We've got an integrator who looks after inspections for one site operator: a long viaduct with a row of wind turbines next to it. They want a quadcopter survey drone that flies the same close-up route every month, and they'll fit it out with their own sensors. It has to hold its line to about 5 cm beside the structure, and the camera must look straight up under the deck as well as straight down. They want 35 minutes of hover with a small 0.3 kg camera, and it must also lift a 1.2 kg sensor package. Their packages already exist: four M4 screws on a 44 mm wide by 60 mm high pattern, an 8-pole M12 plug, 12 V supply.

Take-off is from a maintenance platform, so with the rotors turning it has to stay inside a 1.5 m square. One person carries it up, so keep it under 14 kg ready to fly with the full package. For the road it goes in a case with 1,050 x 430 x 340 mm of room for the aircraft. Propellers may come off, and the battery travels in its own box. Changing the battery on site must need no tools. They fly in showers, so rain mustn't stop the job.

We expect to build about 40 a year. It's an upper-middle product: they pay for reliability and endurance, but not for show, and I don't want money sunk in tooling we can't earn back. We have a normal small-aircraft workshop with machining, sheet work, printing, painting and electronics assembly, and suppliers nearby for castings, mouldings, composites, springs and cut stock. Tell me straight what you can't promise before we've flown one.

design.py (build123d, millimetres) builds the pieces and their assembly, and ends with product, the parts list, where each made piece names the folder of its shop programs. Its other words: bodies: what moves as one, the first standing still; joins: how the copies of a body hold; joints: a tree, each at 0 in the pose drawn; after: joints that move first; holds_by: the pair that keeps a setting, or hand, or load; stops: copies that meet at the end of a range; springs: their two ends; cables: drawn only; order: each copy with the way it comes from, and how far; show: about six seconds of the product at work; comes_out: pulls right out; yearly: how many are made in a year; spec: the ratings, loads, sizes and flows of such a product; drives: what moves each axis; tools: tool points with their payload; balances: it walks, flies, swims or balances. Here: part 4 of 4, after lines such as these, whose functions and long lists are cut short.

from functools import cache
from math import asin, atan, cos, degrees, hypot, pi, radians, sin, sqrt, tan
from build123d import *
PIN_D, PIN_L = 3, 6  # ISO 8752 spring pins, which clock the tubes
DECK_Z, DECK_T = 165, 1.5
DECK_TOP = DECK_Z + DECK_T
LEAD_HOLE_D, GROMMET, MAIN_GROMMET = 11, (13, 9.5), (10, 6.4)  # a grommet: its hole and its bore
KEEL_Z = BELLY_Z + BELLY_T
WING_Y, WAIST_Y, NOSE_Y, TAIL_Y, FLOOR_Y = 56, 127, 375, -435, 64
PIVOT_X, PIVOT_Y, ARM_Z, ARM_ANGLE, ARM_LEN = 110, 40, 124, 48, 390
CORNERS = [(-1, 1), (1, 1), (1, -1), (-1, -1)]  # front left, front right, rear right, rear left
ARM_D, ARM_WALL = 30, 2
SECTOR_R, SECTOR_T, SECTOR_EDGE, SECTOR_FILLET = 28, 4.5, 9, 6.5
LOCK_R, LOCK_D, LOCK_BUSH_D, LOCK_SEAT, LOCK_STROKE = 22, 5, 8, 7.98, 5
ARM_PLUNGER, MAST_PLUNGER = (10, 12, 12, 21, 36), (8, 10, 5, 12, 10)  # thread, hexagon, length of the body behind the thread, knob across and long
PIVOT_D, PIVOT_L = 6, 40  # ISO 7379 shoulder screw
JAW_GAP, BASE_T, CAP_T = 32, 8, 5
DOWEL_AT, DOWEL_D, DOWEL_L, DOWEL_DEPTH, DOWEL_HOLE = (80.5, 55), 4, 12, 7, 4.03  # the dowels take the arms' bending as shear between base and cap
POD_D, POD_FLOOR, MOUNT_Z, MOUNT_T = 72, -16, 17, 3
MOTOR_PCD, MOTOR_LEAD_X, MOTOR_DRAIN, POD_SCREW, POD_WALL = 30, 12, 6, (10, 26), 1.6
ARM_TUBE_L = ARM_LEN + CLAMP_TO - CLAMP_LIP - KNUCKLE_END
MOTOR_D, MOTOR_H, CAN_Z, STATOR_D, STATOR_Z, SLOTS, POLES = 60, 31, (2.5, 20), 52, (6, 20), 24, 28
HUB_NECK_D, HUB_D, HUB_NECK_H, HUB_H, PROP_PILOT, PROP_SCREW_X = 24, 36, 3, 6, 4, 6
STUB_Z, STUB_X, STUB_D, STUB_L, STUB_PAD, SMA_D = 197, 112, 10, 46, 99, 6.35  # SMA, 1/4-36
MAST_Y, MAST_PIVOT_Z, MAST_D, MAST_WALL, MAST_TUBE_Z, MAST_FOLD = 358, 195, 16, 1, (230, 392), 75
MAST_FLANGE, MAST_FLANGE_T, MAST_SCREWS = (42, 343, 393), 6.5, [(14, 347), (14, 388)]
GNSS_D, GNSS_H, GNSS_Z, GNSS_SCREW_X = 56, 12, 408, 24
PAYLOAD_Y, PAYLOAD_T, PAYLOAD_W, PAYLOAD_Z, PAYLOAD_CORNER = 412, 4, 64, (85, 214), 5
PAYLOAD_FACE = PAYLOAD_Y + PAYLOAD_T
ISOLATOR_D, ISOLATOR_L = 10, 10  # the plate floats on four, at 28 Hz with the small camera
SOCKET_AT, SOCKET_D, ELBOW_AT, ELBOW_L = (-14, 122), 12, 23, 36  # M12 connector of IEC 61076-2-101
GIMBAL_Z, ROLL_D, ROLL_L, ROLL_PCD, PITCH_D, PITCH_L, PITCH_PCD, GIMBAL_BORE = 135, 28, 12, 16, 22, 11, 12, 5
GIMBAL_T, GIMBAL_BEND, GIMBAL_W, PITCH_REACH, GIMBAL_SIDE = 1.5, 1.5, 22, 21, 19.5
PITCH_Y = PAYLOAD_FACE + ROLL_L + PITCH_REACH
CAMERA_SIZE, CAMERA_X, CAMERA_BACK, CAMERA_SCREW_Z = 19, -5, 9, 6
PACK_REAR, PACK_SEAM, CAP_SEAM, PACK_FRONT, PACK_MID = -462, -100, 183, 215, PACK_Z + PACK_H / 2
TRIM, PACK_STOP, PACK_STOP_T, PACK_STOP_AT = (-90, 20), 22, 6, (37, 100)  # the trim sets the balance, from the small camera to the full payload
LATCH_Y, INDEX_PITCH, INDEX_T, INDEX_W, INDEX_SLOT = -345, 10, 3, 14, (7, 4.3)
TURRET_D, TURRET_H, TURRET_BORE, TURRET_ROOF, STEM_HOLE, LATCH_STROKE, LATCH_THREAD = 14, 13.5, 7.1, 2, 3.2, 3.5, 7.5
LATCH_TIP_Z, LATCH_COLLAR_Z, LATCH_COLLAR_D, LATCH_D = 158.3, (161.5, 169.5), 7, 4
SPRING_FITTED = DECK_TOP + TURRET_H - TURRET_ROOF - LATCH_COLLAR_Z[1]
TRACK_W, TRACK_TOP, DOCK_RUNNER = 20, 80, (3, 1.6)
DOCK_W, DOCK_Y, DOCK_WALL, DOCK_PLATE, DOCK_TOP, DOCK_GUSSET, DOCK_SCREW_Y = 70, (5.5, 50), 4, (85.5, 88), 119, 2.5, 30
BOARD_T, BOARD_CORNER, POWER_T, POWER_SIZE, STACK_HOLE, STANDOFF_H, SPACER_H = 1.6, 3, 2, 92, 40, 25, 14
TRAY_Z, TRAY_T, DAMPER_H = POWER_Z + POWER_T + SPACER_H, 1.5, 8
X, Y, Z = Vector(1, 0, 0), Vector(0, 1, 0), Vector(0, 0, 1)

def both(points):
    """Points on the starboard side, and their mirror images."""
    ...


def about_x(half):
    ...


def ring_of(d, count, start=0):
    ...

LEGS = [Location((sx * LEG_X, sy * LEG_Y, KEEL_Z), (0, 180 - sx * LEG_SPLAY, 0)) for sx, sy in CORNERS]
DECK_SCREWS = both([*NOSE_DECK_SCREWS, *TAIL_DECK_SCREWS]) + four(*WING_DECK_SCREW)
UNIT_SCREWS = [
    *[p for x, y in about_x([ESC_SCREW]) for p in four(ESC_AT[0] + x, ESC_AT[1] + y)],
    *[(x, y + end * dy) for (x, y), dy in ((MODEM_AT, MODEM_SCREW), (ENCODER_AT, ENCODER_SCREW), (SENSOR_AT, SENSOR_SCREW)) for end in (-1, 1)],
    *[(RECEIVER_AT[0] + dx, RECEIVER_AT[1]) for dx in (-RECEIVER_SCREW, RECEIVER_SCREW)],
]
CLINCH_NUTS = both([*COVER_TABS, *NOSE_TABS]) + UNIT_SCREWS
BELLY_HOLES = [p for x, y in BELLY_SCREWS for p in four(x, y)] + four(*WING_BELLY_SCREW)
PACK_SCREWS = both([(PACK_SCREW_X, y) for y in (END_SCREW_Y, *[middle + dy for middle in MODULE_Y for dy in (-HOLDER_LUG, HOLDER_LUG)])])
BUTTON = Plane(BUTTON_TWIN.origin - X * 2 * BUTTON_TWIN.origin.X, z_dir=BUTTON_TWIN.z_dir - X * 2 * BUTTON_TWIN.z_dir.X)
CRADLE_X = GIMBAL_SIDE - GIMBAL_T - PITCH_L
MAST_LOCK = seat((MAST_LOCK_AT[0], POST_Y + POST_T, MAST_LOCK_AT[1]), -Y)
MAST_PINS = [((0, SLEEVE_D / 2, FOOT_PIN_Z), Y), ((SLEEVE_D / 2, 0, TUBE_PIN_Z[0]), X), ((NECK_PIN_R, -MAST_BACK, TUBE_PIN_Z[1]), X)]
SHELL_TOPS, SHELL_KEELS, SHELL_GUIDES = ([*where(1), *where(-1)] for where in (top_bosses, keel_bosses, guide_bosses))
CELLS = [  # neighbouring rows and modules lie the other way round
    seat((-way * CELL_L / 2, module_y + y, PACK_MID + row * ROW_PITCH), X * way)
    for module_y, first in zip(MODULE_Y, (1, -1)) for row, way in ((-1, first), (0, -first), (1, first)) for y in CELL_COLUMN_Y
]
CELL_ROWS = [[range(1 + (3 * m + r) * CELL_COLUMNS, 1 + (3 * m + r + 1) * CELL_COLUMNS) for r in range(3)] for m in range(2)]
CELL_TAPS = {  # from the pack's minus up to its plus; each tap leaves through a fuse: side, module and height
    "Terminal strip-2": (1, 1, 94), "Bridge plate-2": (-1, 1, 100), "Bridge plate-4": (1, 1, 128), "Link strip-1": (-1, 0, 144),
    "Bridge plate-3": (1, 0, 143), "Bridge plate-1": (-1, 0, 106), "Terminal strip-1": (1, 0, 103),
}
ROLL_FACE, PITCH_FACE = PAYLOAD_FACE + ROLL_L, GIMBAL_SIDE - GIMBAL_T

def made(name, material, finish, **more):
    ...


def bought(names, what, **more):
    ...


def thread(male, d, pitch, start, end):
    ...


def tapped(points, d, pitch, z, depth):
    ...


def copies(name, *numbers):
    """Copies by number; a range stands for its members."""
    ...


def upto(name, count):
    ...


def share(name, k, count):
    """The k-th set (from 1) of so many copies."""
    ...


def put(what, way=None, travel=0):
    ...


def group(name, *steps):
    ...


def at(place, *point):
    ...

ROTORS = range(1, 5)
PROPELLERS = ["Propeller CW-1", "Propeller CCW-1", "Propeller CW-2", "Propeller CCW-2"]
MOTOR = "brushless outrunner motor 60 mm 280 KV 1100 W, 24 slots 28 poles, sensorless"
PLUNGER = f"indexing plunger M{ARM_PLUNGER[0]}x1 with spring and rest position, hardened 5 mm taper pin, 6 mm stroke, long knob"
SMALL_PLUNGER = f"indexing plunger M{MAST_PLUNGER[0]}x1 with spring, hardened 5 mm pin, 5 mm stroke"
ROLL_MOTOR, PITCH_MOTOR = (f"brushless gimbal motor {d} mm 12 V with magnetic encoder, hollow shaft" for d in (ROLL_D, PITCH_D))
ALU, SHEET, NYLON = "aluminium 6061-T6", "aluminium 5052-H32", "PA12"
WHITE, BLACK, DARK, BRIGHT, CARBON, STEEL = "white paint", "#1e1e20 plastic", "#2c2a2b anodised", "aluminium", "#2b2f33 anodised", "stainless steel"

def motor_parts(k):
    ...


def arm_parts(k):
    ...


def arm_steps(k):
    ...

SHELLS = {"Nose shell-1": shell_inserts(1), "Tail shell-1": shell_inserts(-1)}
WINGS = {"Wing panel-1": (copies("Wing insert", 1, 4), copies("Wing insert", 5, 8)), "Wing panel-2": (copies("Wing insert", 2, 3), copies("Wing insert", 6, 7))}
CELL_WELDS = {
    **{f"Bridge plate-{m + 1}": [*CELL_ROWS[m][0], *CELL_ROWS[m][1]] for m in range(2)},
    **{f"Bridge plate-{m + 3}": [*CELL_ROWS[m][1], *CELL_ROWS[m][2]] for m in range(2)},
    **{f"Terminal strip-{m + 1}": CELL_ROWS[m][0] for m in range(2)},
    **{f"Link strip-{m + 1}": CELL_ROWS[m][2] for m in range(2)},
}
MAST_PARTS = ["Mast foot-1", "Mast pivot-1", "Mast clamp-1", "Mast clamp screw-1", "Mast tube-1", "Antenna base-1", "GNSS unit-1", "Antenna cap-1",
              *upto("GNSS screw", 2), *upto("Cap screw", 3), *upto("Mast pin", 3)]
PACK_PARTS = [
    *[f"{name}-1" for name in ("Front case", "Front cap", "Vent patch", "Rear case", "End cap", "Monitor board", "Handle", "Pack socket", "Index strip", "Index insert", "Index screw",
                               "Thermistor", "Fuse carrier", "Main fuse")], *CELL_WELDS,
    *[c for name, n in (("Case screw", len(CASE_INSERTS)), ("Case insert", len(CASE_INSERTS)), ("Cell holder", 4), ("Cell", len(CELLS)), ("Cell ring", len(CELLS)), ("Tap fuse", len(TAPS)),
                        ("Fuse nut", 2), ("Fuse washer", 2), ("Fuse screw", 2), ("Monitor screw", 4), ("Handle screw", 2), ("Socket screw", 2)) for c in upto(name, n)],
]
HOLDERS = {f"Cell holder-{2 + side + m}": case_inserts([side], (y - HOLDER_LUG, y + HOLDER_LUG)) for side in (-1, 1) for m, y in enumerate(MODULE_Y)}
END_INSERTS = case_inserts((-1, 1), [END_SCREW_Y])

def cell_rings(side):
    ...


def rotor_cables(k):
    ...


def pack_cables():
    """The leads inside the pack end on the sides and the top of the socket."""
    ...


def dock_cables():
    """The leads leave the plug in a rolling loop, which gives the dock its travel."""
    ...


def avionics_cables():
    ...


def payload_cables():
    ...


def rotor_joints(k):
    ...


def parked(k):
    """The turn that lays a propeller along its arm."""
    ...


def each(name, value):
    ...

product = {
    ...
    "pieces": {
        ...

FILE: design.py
        **made("Front case", NYLON, WHITE), **made("Rear case", NYLON, WHITE), **made("End cap", NYLON, "#33332b plastic"), **made("Cell holder", NYLON, BLACK),
        **made("Front cap", NYLON, WHITE), **made("Fuse carrier", NYLON, BLACK),
        **made("Bridge plate", "copper", "copper"), **made("Terminal strip", "copper", "copper"), **made("Link strip", "copper", "copper"),
        **made("Handle", "aluminium 6061-T4", "#3d2a29 anodised"), **made("Index strip", ALU, BRIGHT),
        **made("Latch bridge", ALU, "#3a302d anodised"), **made("Latch pin", "stainless steel 303", STEEL), **made("Latch spring", "stainless steel 304", STEEL),
        **bought("Shell insert, Wing insert, Mast insert, Index insert, Case insert, Dock insert", "INSERT M3x4"), **bought("Frame insert", "INSERT M4x6"),
        **bought("Deck nut, Tray nut", "CLINCH M3"), **bought("Standoff", f"STANDOFF M3x{STANDOFF_H}"),
        **bought("Pod screw", "ISO7380 M3x5", finish=STEEL), **bought("Hinge dowel", f"ISO2338 {DOWEL_D}x{DOWEL_L}", finish=STEEL),
        **bought("Deck screw, Belly screw, Unit screw with thread lock, Tray screw, Autopilot screw, Case screw", "ISO7380 M3x6", finish=STEEL),
        **bought("Leg screw, Cover screw, Motor plate screw", "ISO7380 M3x8", finish=STEEL), **bought("Latch screw, GNSS screw", "ISO7380 M3x10", finish=STEEL),
        **bought("Mast screw", "ISO7380 M3x12", finish=STEEL), **bought("Propeller screw with thread lock", "ISO7380 M3x18", finish=STEEL),
        **bought("Motor screw with thread lock", "ISO7380 M4x8", finish=STEEL), **bought("Hinge screw with thread lock, Frame screw", "ISO7380 M4x10", finish=STEEL),
        **bought("Pinch screw", "ISO4762 M3x14", finish=STEEL), **bought("Column screw", "ISO4762 M4x35", finish=STEEL), **bought("Handle screw", "ISO4762 M5x12", finish=STEEL),
        **bought("Guide screw", "ISO10642 M3x8", finish=STEEL), **bought("Index screw", "ISO10642 M3x6", finish=STEEL),
        **bought("Payload screw", "ISO7045 M4x8", finish=STEEL), **bought("Board washer", "NYLON M3", finish="white plastic"),
        **bought("Fuse screw", "ISO7380 M5x10", finish=STEEL), **bought("Fuse washer", "ISO7089 M5", finish=STEEL), **bought("Fuse nut", "ISO7040 M5", finish=STEEL),
        **bought("Gimbal arm screw, Pitch motor screw, Cradle screw, Camera screw", "ISO7045 M2x4", finish=STEEL), **bought("Sensor screw, Roll motor screw", "ISO7045 M2x6", finish=STEEL),
        **bought("Monitor screw", "TAPPING 2.2x6.5", finish=STEEL), **bought("Cap screw", "TAPPING 2.2x9.5", finish=STEEL),
        **bought("Socket screw, Plug screw", "TAPPING 2.9x9.5", finish=STEEL), **bought("Hood screw", "TAPPING 2.9x13", finish="blackened steel"),
        **bought("Mast clamp screw", "TAPPING 2.9x16", finish="blackened steel"), **bought("Fan screw", "TAPPING 2.9x22", finish=STEEL),
        **bought("Wave washer", "DIN137 M5", finish=STEEL), **bought("Latch knob", "DIN466 M3", finish="brass"),
        **bought("Pivot screw", "shoulder screw ISO 7379 6 x 40, M5, with thread lock", material="stainless steel 304", finish=STEEL,
                 threads=[thread(True, 5, 0.8, (0, 0, -PIVOT_L), (0, 0, -PIVOT_L - 9.5))]),
        **bought("Mast pivot", "shoulder screw 5 x 10, M4, with thread lock", material="stainless steel 304", finish=STEEL, threads=[thread(True, 4, 0.7, (0, 0, -10), (0, 0, -16))]),
        **bought("Thumb screw", "thumb screw M3x10, 28 mm plastic head", finish="white plastic", grams=5, threads=[thread(True, 3, 0.5, (0, 0, 0), (0, 0, -10))]),
        **bought("Dock screw", "thumb screw M3x12, 28 mm plastic head", finish=BLACK, grams=5, threads=[thread(True, 3, 0.5, (0, 0, 0), (0, 0, -12))]),
        # The arm tubes are cut to length and drilled for their pins in a jig, both holes on one line
        **bought("Arm tube", f"roll-wrapped carbon fibre tube {ARM_D} x {ARM_D - 2 * ARM_WALL:g}, 140 GPa, {ARM_TUBE_L} long", finish="#2b2f33 plastic", grams=98),
        **bought("Arm pin, Mast pin", f"spring pin ISO 8752 {PIN_D} x {PIN_L}", material="stainless spring steel 301", finish=STEEL, grams=0.2),
        **bought("Lock bush", f"hardened locating bush {LOCK_BUSH_D} x {SECTOR_T:g} with taper bore, for a 5 mm plunger", material="stainless steel 420", finish=STEEL, grams=1.2),
        **bought("Plunger body", PLUNGER, material="stainless steel 303", finish=STEEL, grams=10, threads=[thread(True, ARM_PLUNGER[0], 1, (0, 0, 0), (0, 0, BASE_T))]),
        **bought("Plunger pin", PLUNGER, material="stainless steel 420", finish=BLACK, grams=10),
        **bought("Mast plunger body", SMALL_PLUNGER, material="stainless steel 303", finish=BLACK, grams=4, threads=[thread(True, MAST_PLUNGER[0], 1, (0, 0, 0), (0, 0, BASE_T))]),
        **bought("Mast plunger pin", SMALL_PLUNGER, material="stainless steel 420", finish=BLACK, grams=4),
        **bought("Foot", "rubber ferrule for 20 mm tube", material="rubber EPDM", finish="#3d2a29 rubber", grams=14),
        **{name: {"bought": f"rubber grommet {bore:g} x {hole:g} x {DECK_T:g}", "material": "rubber EPDM", "finish": "black rubber", "grams": 0.6}
           for name, (hole, bore) in (("Grommet", GROMMET), ("Main grommet", MAIN_GROMMET))},
        **{name: {"bought": f"nylon snap bush for cables, {d} mm hole, {length:g} mm long", "material": "PA6", "finish": BLACK, "grams": 0.2} for name, d, length in (
            ("Cable bush", LEAD_HOLE_D, MOUNT_T), ("Mast bush", LEAD_HOLE_D, DECK_T + MAST_FLANGE_T),
            ("Harness bush", LEAD_HOLE_D, PAYLOAD_T), ("Roll bush", GIMBAL_BORE + 2, PAYLOAD_T), ("Gimbal bush", GIMBAL_BORE, GIMBAL_T))},
        **bought("Motor base", MOTOR, material=ALU, finish=DARK, grams=28, threads=tapped(ring_of(MOTOR_PCD, 4, 45), 4, 0.7, 0, 5)),
        **bought("Motor stator", MOTOR, finish="copper", grams=147), **bought("Motor bearing", MOTOR, finish=STEEL, grams=4),
        **bought("Motor can", MOTOR, finish="#242326 paint", grams=65),
        **bought("Motor bell", MOTOR, material=ALU, finish=BRIGHT, grams=40, threads=tapped(both([(PROP_SCREW_X, 0)]), 3, 0.5, MOTOR_H, -6)),
        **bought("Propeller CW", "carbon propeller 22 x 7.2 in, clockwise", finish="#3a3f40 plastic", grams=48),
        **bought("Propeller CCW", "carbon propeller 22 x 7.2 in, anticlockwise", finish="#3a3f40 plastic", grams=48),
        **bought("Motor controller", "brushless motor controller (ESC) 60 A 6S with speed telemetry, heat sink and bullet sockets", finish=DARK, grams=45),
        **bought("Modem", "broadband radio modem 900 MHz 1 W, 12 V, 20 Mbit/s, Ethernet and serial ports, two aerial ports", finish=BRIGHT, grams=32),
        **bought("Video encoder", "H.265 video encoder and recorder 4K with memory card and Ethernet, 12 V 4 W", finish=DARK, grams=22),
        **bought("Current sensor", "Hall current sensor 200 A, 5 V, 8 mm aperture", finish=BLACK, grams=12),
        **bought("Receiver", "handset receiver 2.4 GHz 5 V with a switched output", finish=BLACK, grams=12),
        **bought("GNSS unit", "RTK GNSS receiver with patch antenna and compass, 5 V", finish="#c9b48a plastic", grams=48, threads=tapped(both([(GNSS_SCREW_X, 0)]), 3, 0.5, 0, 5.5)),
        **bought("Board spacer", "hexagon spacer M3 x 14, male and female", material=ALU, finish=BRIGHT, grams=1,
                 threads=[thread(True, 3, 0.5, (0, 0, 0), (0, 0, -7)), *tapped([(0, 0)], 3, 0.5, SPACER_H, -7)]),
        **bought("Damper", "hollow silicone vibration damper 8 x 8, 0.5 N/mm, M3 male and female", finish="#3060a0 rubber", grams=1.5,
                 threads=[thread(True, 3, 0.5, (0, 0, 0), (0, 0, -4)), *tapped([(0, 0)], 3, 0.5, DAMPER_H, -4.5)]),
        **bought("Payload isolator", "fail-safe silicone vibration damper 10 x 10, 2 N/mm in shear, M4 male and female", finish="black rubber", grams=3,
                 threads=[thread(True, 4, 0.7, (0, 0, 0), (0, 0, -6)), *tapped([(0, 0)], 4, 0.7, ISOLATOR_L, -6.5)]),
        **bought("Fan filter", "water-repellent mesh filter for a 40 mm fan", finish=BLACK, grams=1),
        **bought("Fan", "fan 40 x 40 x 10, 12 V 1 W", material="PBT-GF30", finish=BLACK, grams=14),
        **bought("Antenna stub", "stub antenna 900 MHz with SMA bulkhead, 1/4-36", finish="#8d887c paint", grams=12,
                 threads=[thread(True, SMA_D, 0.706, (0, 0, 0), (0, 0, STUB_PAD - STUB_X - 5))]),
        **bought("Antenna nut", "SMA nut 1/4-36", finish="brass", grams=0.5, threads=tapped([(0, 0)], SMA_D, 0.706, 0, 2)),
        **bought("Arming button", "sealed latching push button M6x0.75 with lamp, 24 V 50 mA", finish="grey plastic", grams=2, threads=[thread(True, 6, 0.75, (0, 0, 0), (0, 0, -8))]),
        **bought("Button nut", "panel nut M6x0.75", finish="brass", grams=0.5, threads=tapped([(0, 0)], 6, 0.75, 0, 2)),
        **bought("Payload socket", "sealed panel socket M12x1, 8 poles, 2 A", finish=STEEL, grams=12,
                 threads=[thread(True, SOCKET_D, 1, (0, 0, 0), (0, 0, -10)), *tapped([(0, 0)], SOCKET_D, 1, 11, -8)]),
        **bought("Payload plug", "keyed right-angle plug M12x1 with coupling screw, 8 poles, 2 A", finish=BLACK, grams=12, threads=[thread(True, SOCKET_D, 1, (0, 0, 11), (0, 0, 4))]),
        **bought("Socket nut", "panel nut M12x1", finish="brass", grams=2, threads=tapped([(0, 0)], 12, 1, 0, 3)),
        **bought("Range finder", "laser range finder 100 m, 5 V", finish=BLACK, grams=12),
        **bought("Gimbal controller", "two-axis brushless gimbal controller 12 V", finish=BLACK, grams=10),
        **bought("Roll stator", ROLL_MOTOR, finish=DARK, grams=16, threads=tapped(ring_of(ROLL_PCD, 4, 45), 2, 0.4, 0, 3.5)),
        **bought("Roll rotor", ROLL_MOTOR, finish=DARK, grams=12, threads=tapped(ring_of(ROLL_PCD, 2, 90), 2, 0.4, 0, 3.5)),
        **bought("Pitch stator", PITCH_MOTOR, finish=DARK, grams=9, threads=tapped(ring_of(PITCH_PCD, 2, 90), 2, 0.4, 0, 3.5)),
        **bought("Pitch rotor", PITCH_MOTOR, finish=DARK, grams=7, threads=tapped(ring_of(PITCH_PCD, 2, 90), 2, 0.4, 0, 3.5)),
        **bought("Camera", "colour camera 4K with 48 degree lens, inertial sensor and coaxial video output, 5 V", finish=BLACK, grams=14, threads=tapped(about_x([(0, CAMERA_SCREW_Z)]), 2, 0.4, 0, 3.5)),
        **bought("Cell", "lithium-ion battery cell 21700, 3.6 V 5 Ah, 25 A, flat top", material="steel DC01", finish="#b03030 plastic", grams=70),
        **bought("Cell ring", "self-adhesive fish-paper insulating ring 20.5 x 11.5 x 0.3", material="card", finish="#4a7a5a plastic", grams=0.07),
        **bought("Main fuse", "enclosed bolt-down MIDI fuse 175 A 70 V, breaks 2.5 kA", finish="#d8d8d0 plastic", grams=5),
        **bought("Tap fuse", "enclosed ceramic fuse 1 A 125 V, 6.1 x 2.6", finish="white plastic", grams=0.1),
        **bought("Vent patch", "self-adhesive waterproof membrane vent 10 mm", finish="white plastic", grams=0.05),
        **bought("Thermistor", "film thermistor NTC 10 k", finish="#c08020 plastic", grams=0.2),
        **bought("Pack socket", "anti-spark blind-mate battery socket 200 A, 8 mm contacts and 10 signal pins, sealed, panel flange", finish="#e0b020 plastic", grams=36),
        **bought("Pack plug", "anti-spark blind-mate battery plug 200 A, 8 mm contacts and 10 signal pins, floating 1.5 mm, panel flange", finish="#e0b020 plastic", grams=36),
    },
    "bodies": {
        "frame": ["Belly plate-1"],
        **{f"arm {k}": arm_parts(k) + motor_parts(k) for k in ROTORS},
        **{f"rotor {k}": [f"Motor can-{k}", f"Motor bell-{k}", f"Propeller hub-{k}", PROPELLERS[k - 1], f"Clamp plate-{k}",
                          *share("Propeller screw with thread lock", k, 2)] for k in ROTORS},
        **{f"plunger {k}": [f"Plunger pin-{k}"] for k in ROTORS},
        "battery": PACK_PARTS,
        "dock": ["Dock-1", "Dock insert-1", "Pack plug-1", *upto("Plug screw", 2)],
        "dock screw": ["Dock screw-1"],
        "latch": ["Latch pin-1", "Latch knob-1"],
        "mast": MAST_PARTS,
        "mast plunger": ["Mast plunger pin-1"],
        "gimbal": ["Roll rotor-1", "Gimbal arm-1", "Gimbal bush-1", "Gimbal bush-3", "Pitch stator-1", *upto("Gimbal arm screw", 2), *upto("Pitch motor screw", 2)],
        "camera": ["Pitch rotor-1", "Camera cradle-1", "Gimbal bush-2", "Camera-1", *upto("Cradle screw", 2), *upto("Camera screw", 2)],
    },
    "joins": [
        *[[insert, host, "press"] for host, (upper, lower) in {**SHELLS, **WINGS, **HOLDERS, "End cap-1": END_INSERTS}.items() for insert in upper + lower],
        *[[c, host, "press"] for host, name, n in (("Deck-1", "Deck nut", len(CLINCH_NUTS)), ("Deck-1", "Standoff", 4),
            ("Autopilot tray-1", "Tray nut", 4), ("Nose frame-1", "Frame insert", 8), ("Nose frame-1", "Mast insert", 2), ("Rear case-1", "Index insert", 1), ("Dock-1", "Dock insert", 1)) for c in upto(name, n)],
        *[[bush, f"Arm knuckle-{k}", "press"] for k in ROTORS for bush in share("Pivot bush", k, 2)],
        # The lock bushes (n6) sit in seats that are reamed undersize; spring pins are drawn at their holes' size
        *[[c, f"Arm knuckle-{k}", "press"] for k in ROTORS for c in (*share("Lock bush", k, 3), f"Arm pin-{2 * k - 1}")], *[[f"Arm pin-{2 * k}", f"Pod clamp-{k}", "press"] for k in ROTORS],
        *[[f"Mast pin-{k}", f"{host}-1", "press"] for k, host in ((1, "Mast clamp"), (1, "Mast foot"), (2, "Mast clamp"), (2, "Mast tube"), (3, "Antenna base"), (3, "Mast tube"))],
        # The dowels are m6 in H7 holes, and stand on the holes' floors if they loosen; they are drawn at their nominal size
        *[[f"Hinge dowel-{k}", f"Hinge base-{1 + (CORNERS[k - 1][0] > 0)}", "press"] for k in ROTORS],
        *[[f"Cable bush-{k}", f"Motor plate-{k}", "press"] for k in ROTORS], ["Mast bush-1", "Deck-1", "press"],
        *[[f"{name} bush-1", "Payload plate-1", "press"] for name in ("Harness", "Roll")], *[[f"Gimbal bush-{k}", "Gimbal arm-1", "press"] for k in (1, 3)], ["Gimbal bush-2", "Camera cradle-1", "press"],
        *[[f"{name}-{k}", f"Arm knuckle-{k}", "glue"] for k in ROTORS for name in ("Arm tube", "Lead guide")],
        *[[f"Pod clamp-{k}", f"Arm tube-{k}", "clamp"] for k in ROTORS],
        *[[f"Leg-{k}", f"Leg mount-{(k + 1) // 2}", "glue"] for k in ROTORS],
        *[[f"Foot-{k}", f"Leg-{k}", "press"] for k in ROTORS],
        *[[strip, cell, "weld"] for strip, numbers in CELL_WELDS.items() for cell in copies("Cell", numbers)],
        *[[cell, holder, "glue"] for m, rows in enumerate(CELL_ROWS, 1) for cell in copies("Cell", *rows) for holder in copies("Cell holder", m, m + 2)],
        *[[f"Cell ring-{k}", f"Cell-{k}", "glue"] for k in range(1, len(CELLS) + 1)],
        *[[f"Tap fuse-{k}", strip, "solder"] for k, strip in enumerate(CELL_TAPS, 1)],
        *[["Fuse carrier-1", holder, "glue"] for holder in upto("Cell holder", 2)], ["Index strip-1", "Rear case-1", "glue"],
        # Polyurethane sealant closes the pack
        *[[f"{a}-1", f"{b}-1", "glue"] for a, b in (("Rear case", "Front case"), ("Front cap", "Front case"), ("End cap", "Rear case"), ("Pack socket", "Front cap"), ("Vent patch", "Front cap"))],
        ["Mast clamp-1", "Mast foot-1", "glue"], ["Mast clamp-1", "Mast tube-1", "clamp"], ["Antenna base-1", "Mast tube-1", "glue"],
        ["Thermistor-1", "Bridge plate-1", "glue"], ["Cover gasket-1", "Deck-1", "glue"], ["Joint gasket-1", "Cover-1", "glue"],
    ],
    "joints": [
        *[joint for k in ROTORS for joint in rotor_joints(k)],
        {"name": "latch", "type": "slide", "on": "frame", "moves": "latch", "at": [0, LATCH_Y, DECK_TOP], "axis": [0, 0, 1], "range": [0, LATCH_STROKE]},
        # The pack mates with the dock's plug as it slides home; drawing it back by its handle makes the whole aircraft dead
        {"name": "battery slide", "type": "slide", "on": "frame", "moves": "battery", "at": [0, 0, PACK_MID], "axis": [0, 1, 0], "range": [TAIL_Y - PACK_FRONT, PACK_STOP], "comes_out": True,
         "after": {"latch": LATCH_STROKE, "dock clamp": 360, "dock slide": PACK_STOP}, "holds_by": ["Latch pin-1", "Index strip-1"]},
        {"name": "dock slide", "type": "slide", "on": "frame", "moves": "dock", "at": [0, PACK_FRONT + DOCK_SCREW_Y, TRACK_TOP], "axis": [0, 1, 0], "range": [TRIM[0], PACK_STOP],
         "after": {"dock clamp": 360, "latch": LATCH_STROKE, "battery slide": TRIM[0]}, "holds_by": ["Dock screw-1", "Nose shell-1"]},
        {"name": "dock clamp", "type": "screw", "on": "dock", "moves": "dock screw", "at": [0, PACK_FRONT + DOCK_SCREW_Y, KEEL_Z], "axis": [0, 0, -1], "pitch": 0.5, "range": [0, 9 * 360], "comes_out": True},
        {"name": "mast lock", "type": "slide", "on": "frame", "moves": "mast plunger", "at": MAST_LOCK.position, "axis": [0, 1, 0], "range": [0, LOCK_STROKE],
         "holds_by": ["Mast plunger pin-1", "Mast plunger body-1"]},
        {"name": "mast fold", "type": "hinge", "on": "frame", "moves": "mast", "at": [0, MAST_Y, MAST_PIVOT_Z], "axis": [0, 1, 0], "range": [0, MAST_FOLD],
         "after": {"mast lock": LOCK_STROKE}, "holds_by": ["Mast plunger pin-1", "Mast foot-1"]},
        {"name": "camera roll", "type": "hinge", "on": "frame", "moves": "gimbal", "at": [0, ROLL_FACE, GIMBAL_Z], "axis": [0, 1, 0], "range": [-30, 30]},
        {"name": "camera pitch", "type": "hinge", "on": "gimbal", "moves": "camera", "at": [CRADLE_X, PITCH_Y, GIMBAL_Z], "axis": [1, 0, 0], "range": [-90, 90]},
    ],
    "stops": [
        *[{"joint": f"fold {k}", "at": angle, "between": [f"Arm knuckle-{k}", f"Hinge base-{1 + (CORNERS[k - 1][0] > 0)}"]} for k in ROTORS for angle in (0, ARM_ANGLE)],
        *[{"joint": f"lock {k}", "at": end, "between": [f"Plunger pin-{k}", other]} for k in ROTORS for end, other in ((0, f"Lock bush-{3 * k - 1}"), (LOCK_STROKE, f"Plunger body-{k}"))],
        {"joint": "latch", "at": 0, "between": ["Latch knob-1", "Latch bridge-1"]}, {"joint": "latch", "at": LATCH_STROKE, "between": ["Latch pin-1", "Latch bridge-1"]},
        {"joint": "battery slide", "at": PACK_STOP, "between": ["Front cap-1", "Nose shell-1"]},
        *[{"joint": "dock slide", "at": end, "between": ["Dock screw-1", "Nose shell-1"]} for end in (TRIM[0], PACK_STOP)],
        {"joint": "dock clamp", "at": 0, "between": ["Dock screw-1", "Nose shell-1"]},
        *[{"joint": "mast lock", "at": end, "between": ["Mast plunger pin-1", "Mast plunger body-1"]} for end in (0, LOCK_STROKE)],
        *[{"joint": "mast fold", "at": angle, "between": ["Mast foot-1", "Mast base-1"]} for angle in (0, MAST_FOLD)],
    ],
    "springs": [{"copy": "Latch spring-1", "from": ["latch", [0, LATCH_Y, LATCH_COLLAR_Z[1]]], "to": ["frame", [0, LATCH_Y, LATCH_COLLAR_Z[1] + SPRING_FITTED]]}],
    "drives": [
        *[{"joint": f"rotor {k}", "by": [f"Motor stator-{k}", f"Motor can-{k}"], "rated": 1.2, "peak": 1.5, "speed": 5000 * 6} for k in ROTORS],
        {"joint": "camera roll", "by": ["Roll stator-1", "Roll rotor-1"], "rated": 0.02, "peak": 0.04, "speed": 90},
        {"joint": "camera pitch", "by": ["Pitch stator-1", "Pitch rotor-1"], "rated": 0.01, "peak": 0.02, "speed": 90},
    ],
    "tools": [{"on": "Payload plate-1", "at": [0, PAYLOAD_FACE, GIMBAL_Z], "payload_kg": 1.2}],
    # Rails. Battery: 6S10P cells, 18 to 25.2 V, 86 A in hover and 180 A (18 A a cell) at peak, through the 175 A main fuse, the dock's 200 A plug and two 8 AWG leads
    #   to the power board. The black lead passes the current sensor, by which the autopilot counts the charge and limits the thrust.
    #   5 V, 2 A, from a converter with its own fuse: autopilot, and through it receiver, GNSS unit and current sensor. 3.3 V, 0.3 A, from the autopilot's regulator.
    #   12 V, 2.5 A, from a second converter with its own fuse: fan, modem, video encoder, and behind a 1.5 A resettable fuse the payload socket.
    # Rotors 1 to 4: a 60 A controller each, on a 14 AWG pair from the power board; three 14 AWG leads through the arm to the motor (44 A at peak);
    #   a signal lead to the autopilot. They have no brakes and no encoders. The controllers allow 5,000 rpm, which a charged pack gives at the motors' peak torque.
    # Gimbal motors and their encoders, camera and range finder: the gimbal controller, fed with 12 V and CAN from the payload socket.
    # Video: a micro-coaxial lead from the camera through the payload socket to the encoder, which records 4K and sends a 4 Mbit/s stream by Ethernet to the modem.
    # Cell taps, each behind a 1 A fuse on its strip, and thermistor: the monitor board, which reports through the plug's signal pins and leads the taps on,
    #   through resettable fuses, to the charger's balancer. Its protector stops the charger at 4.25 V a group, and at 3 V has the autopilot land.
    # Antenna stubs: coaxial leads from the modem.
    # Stop: the latching arming button, the receiver's switched output (the handset's motor cut) and a watchdog each shut a gate in all four motor signals,
    #   without the processor, and the controllers stop. Drawing the pack back by its handle, at the tail and outside the rotors, isolates everything.
    "cables": [*[cable for k in ROTORS for cable in rotor_cables(k)], *pack_cables(), *dock_cables(), *avionics_cables(), *payload_cables()],
    # The leads go in with their pieces: through each arm before its pod cap, through the mast before its cap, from the cells to the socket before the cases.
    "order": [
        put("Belly plate-1"),
        *[step for k, locks in ((1, (1, 4)), (2, (2, 3))) for step in (
            group(f"hinge {k}", put(f"Hinge base-{k}"), put(copies("Hinge dowel", *locks), Z, 12), *[put(f"Plunger body-{n}, Plunger pin-{n}", -Z, 20) for n in locks]),
            put(f"@hinge {k}", Z, 30))],
        put(upto("Hinge screw with thread lock", 6), -Z, 15),
        *[step for k in ROTORS for step in (arm_steps(k), put(f"@arm {k}", Z, 60))],
        put(upto("Hinge cap", 2), Z, 30), put(upto("Pivot screw", 4), Z, 55),
        *[step for (host, (upper, lower)), way in zip({**SHELLS, **WINGS}.items(), (Y, -Y, -X, X)) for step in (
            group(host[:-2] + host[-1], put(host), put(upper, Z, 10), put(lower, -Z, 10)), put("@" + host[:-2] + host[-1], way, 70))],
        put(upto("Belly screw", len(BELLY_HOLES)), -Z, 10),
        {"put": upto("Battery guide", 2), "path": [[0, 0, 4], [0, -680, 0]]}, put(upto("Guide screw", len(SHELL_GUIDES)), Z, 15),
        *[step for k in (1, 2) for step in (
            group(f"legs {k}", put(f"Leg mount-{k}"), *[put(f"{name}-{n}", at(LEGS[n - 1], 0, 0, 1) - LEGS[n - 1].position, 40) for name in ("Leg", "Foot") for n in (2 * k - 1, 2 * k)]),
            put(f"@legs {k}", -Z, 10), put(share("Leg screw", k, 4), -Z, 12))],
        put("Payload socket-1", Y, 20), put("Socket nut-1", -Y, 15),
        group("nose frame", put("Nose frame-1"), put(share("Frame insert", 1, 4), -Y, 10), put(share("Frame insert", 2, 4), Y, 10), put(upto("Mast insert", 2), Z, 10)),
        put("@nose frame", Y, 30), {"put": copies("Frame screw", 1, 2), "path": [[0, -45, 0], [0, 0, 90]]}, put(copies("Frame screw", 3, 4), -Y, 12),
        group("dock", put("Dock-1"), put("Dock insert-1", Z, 8), put("Pack plug-1", -Y, 30), put(upto("Plug screw", 2), -Y, 14)), put("@dock", Z, 100), put("Dock screw-1", -Z, 16),
        group("deck", put("Deck-1"), put(upto("Deck nut", len(CLINCH_NUTS)), -Z, 5), put(upto("Standoff", 4), -Z, 30), put(upto("Grommet", 5) + upto("Main grommet", 2), Z, 10), put("Mast bush-1", -Z, 12)),
        put("@deck", Z, 30), put(upto("Column screw", 8), Z, 40), put(upto("Deck screw", len(DECK_SCREWS)), Z, 10),
        put([*upto("Motor controller", 4), "Modem-1", "Video encoder-1", "Current sensor-1", "Receiver-1"], Z, 30), put(upto("Unit screw with thread lock", len(UNIT_SCREWS)), Z, 25),
        put("Power board-1", Z, 20), put(upto("Board spacer", 4), Z, 12),
        group("tray", put("Autopilot tray-1"), put(upto("Tray nut", 4), -Z, 5), put(upto("Damper", 4), Z, 8)), put("@tray", Z, 20), put(upto("Tray screw", 4), Z, 10),
        put("Inertia plate-1", Z, 10), put(upto("Board washer", 4), Z, 5), put("Autopilot board-1", Z, 10), put(upto("Autopilot screw", 4), Z, 8),
        group("cover", put("Cover-1"), *[put(f"{name}-1", Y, 30) for name in ("Fan filter", "Fan", "Fan baffle")], put("Fan ring-1", -Y, 10), put(upto("Fan screw", 4), -Y, 26), put("Joint gasket-1", Y, 10),
              *[put(f"{name}-{k}", X * side * way, travel) for k, side in ((1, -1), (2, 1))
                for name, way, travel in (("Antenna mount", 1, 20), ("Antenna stub", 1, 25), ("Antenna nut", -1, 10))],
              put("Arming button-1", BUTTON.z_dir, 18), put("Button nut-1", -BUTTON.z_dir, 12)),
        put("Cover gasket-1", Z, 70), put("Nose cover-1", Z, 50), put("@cover", Z, 70), put(upto("Cover screw", 8), Z, 10),
        group("mast", put("Mast foot-1"), put("Mast clamp-1", Z, 25), put("Mast tube-1", Z, 35), put("Antenna base-1", Z, 25),
              *[put(f"Mast pin-{k}", way, 10) for k, (_, way) in enumerate(MAST_PINS, 1)], put("Mast clamp screw-1", -X, 18),
              put("GNSS unit-1", Z, 10), put(upto("GNSS screw", 2), -Z, 12), put("Antenna cap-1", Z, 25), put(upto("Cap screw", 3), -Z, 12)),
        put("Mast base-1", Z, 20), put(upto("Mast screw", 4), Z, 16), put("@mast", Z, 40), put("Wave washer-1", Y, 10), put("Mast pivot-1", Y, 25),
        put("Mast plunger body-1, Mast plunger pin-1", Y, 20),
        group("camera", put("Pitch stator-1, Pitch rotor-1"), put("Camera cradle-1", -X, 25), put(["Gimbal bush-2", *upto("Cradle screw", 2)], -X, 8),
              put("Camera-1", Y, 25), put(upto("Camera screw", 2), -Y, 8)),
        group("payload", put("Payload plate-1"), put("Harness bush-1, Roll bush-1", -Y, 8), put("Range finder-1, Gimbal controller-1", Y, 10), put(upto("Sensor screw", 4), Y, 10),
              put("Roll stator-1, Roll rotor-1", Y, 25), put(upto("Roll motor screw", 4), -Y, 10), put("Gimbal arm-1", Y, 10), put(["Gimbal bush-1", *upto("Gimbal arm screw", 2)], Y, 8),
              put("@camera", Y, 30), put(["Gimbal bush-3", *upto("Pitch motor screw", 2)], X, 8), put("Payload hood-1", Y, 55), put(upto("Hood screw", 4), -Y, 14)),
        put(upto("Payload isolator", 4), Y, 20), put("Payload plug-1", Y, 40), put("@payload", Y, 20), put(upto("Payload screw", 4), Y, 40),
        *[group(host[:-2] + host[-1], put(host), put(upper, Z, 10), put(lower, -Z, 10)) for host, (upper, lower) in HOLDERS.items()],
        group("front cap", put("Front cap-1"), put("Pack socket-1, Vent patch-1", -Y, 45), put(upto("Socket screw", 2), -Y, 40)),
        group("rear case", put("Rear case-1"), put("Index insert-1", Z, 8), put("Index strip-1", Z, 10), put("Index screw-1", Z, 12)),
        group("end cap", put("End cap-1"), put(END_INSERTS[0], Z, 10), put(END_INSERTS[1], -Z, 10), put("Handle-1", -Y, 10), put(upto("Handle screw", 2), Y, 16),
              put("Monitor board-1", Z, 70), put(upto("Monitor screw", 4), Z, 10)),
        # The main fuse goes in last of the block, and closes the string
        group("battery", put(upto("Cell", len(CELLS))), *[put(cell_rings(side), X * side, 5) for side in (-1, 1)],
              *[put(f"@Cell holder{k}", X * side, 15) for k, side in enumerate((-1, -1, 1, 1), 1)], put("Fuse carrier-1", -X, 15), put(upto("Fuse nut", 2), -X, 10),
              put("Bridge plate-1, Bridge plate-2, Link strip-1, Link strip-2", -X, 15), put("Bridge plate-3, Bridge plate-4, Terminal strip-1, Terminal strip-2", X, 15),
              *[put(copies("Tap fuse", [k for k, tap in enumerate(CELL_TAPS.values(), 1) if tap[0] == side]), X * side, 10) for side in (-1, 1)], put("Thermistor-1", -X, 15),
              put("@front cap", Y, 20), put("Main fuse-1", -X, 12), put(upto("Fuse washer", 2), -X, 8), put(upto("Fuse screw", 2), -X, 14),
              put("Front case-1", -Y, 520), put("@rear case", -Y, 250), put("@end cap", -Y, 90),
              put(share("Case screw", 1, len(PACK_SCREWS)), Z, 14), put(share("Case screw", 2, len(PACK_SCREWS)), -Z, 14)),
        put("@battery", -Y, 680),
        group("latch", put("Latch bridge-1"), put("Latch spring-1", -Z, 15), put("Latch pin-1", -Z, 25), put("Latch knob-1", Z, 10)),
        put("@latch", Z, 15), put(upto("Latch screw", 2) + upto("Thumb screw", 2), Z, 14),
        put(upto("Propeller hub", 4), Z, 20), put(PROPELLERS, Z, 20), put(upto("Clamp plate", 4), Z, 10), put(upto("Propeller screw with thread lock", 8), Z, 22),
    ],
    "show": [
        {"move": {**each("rotor", 540), "camera pitch": -60}, "seconds": 0.9, "steady": True},
        {"move": {**each("rotor", 1620), "camera pitch": 90, "camera roll": 20}, "seconds": 1.4, "steady": True},
        {"move": {**each("rotor", lambda k: 2160 + parked(k)), "camera pitch": 0, "camera roll": 0}, "seconds": 0.9},
        {"move": {**each("lock", LOCK_STROKE), "latch": LATCH_STROKE, "mast lock": LOCK_STROKE}, "seconds": 0.2},
        {"move": {**each("fold", ARM_ANGLE), "battery slide": TRIM[0]}, "seconds": 1},
        {"move": {"mast fold": MAST_FOLD}, "seconds": 0.5},
        {"move": {"mast fold": 0}, "seconds": 0.5},
        {"move": {**each("fold", 0), "battery slide": 0}, "seconds": 1},
        {"move": {**each("lock", 0), "latch": 0, "mast lock": 0}, "seconds": 0.2},
    ],
    "spec": {"grams": 11900, "volts": 21.6, "watts": 1850, "run_hours": 0.5, "use": "outdoor, wet", "rpm": 3700},
}
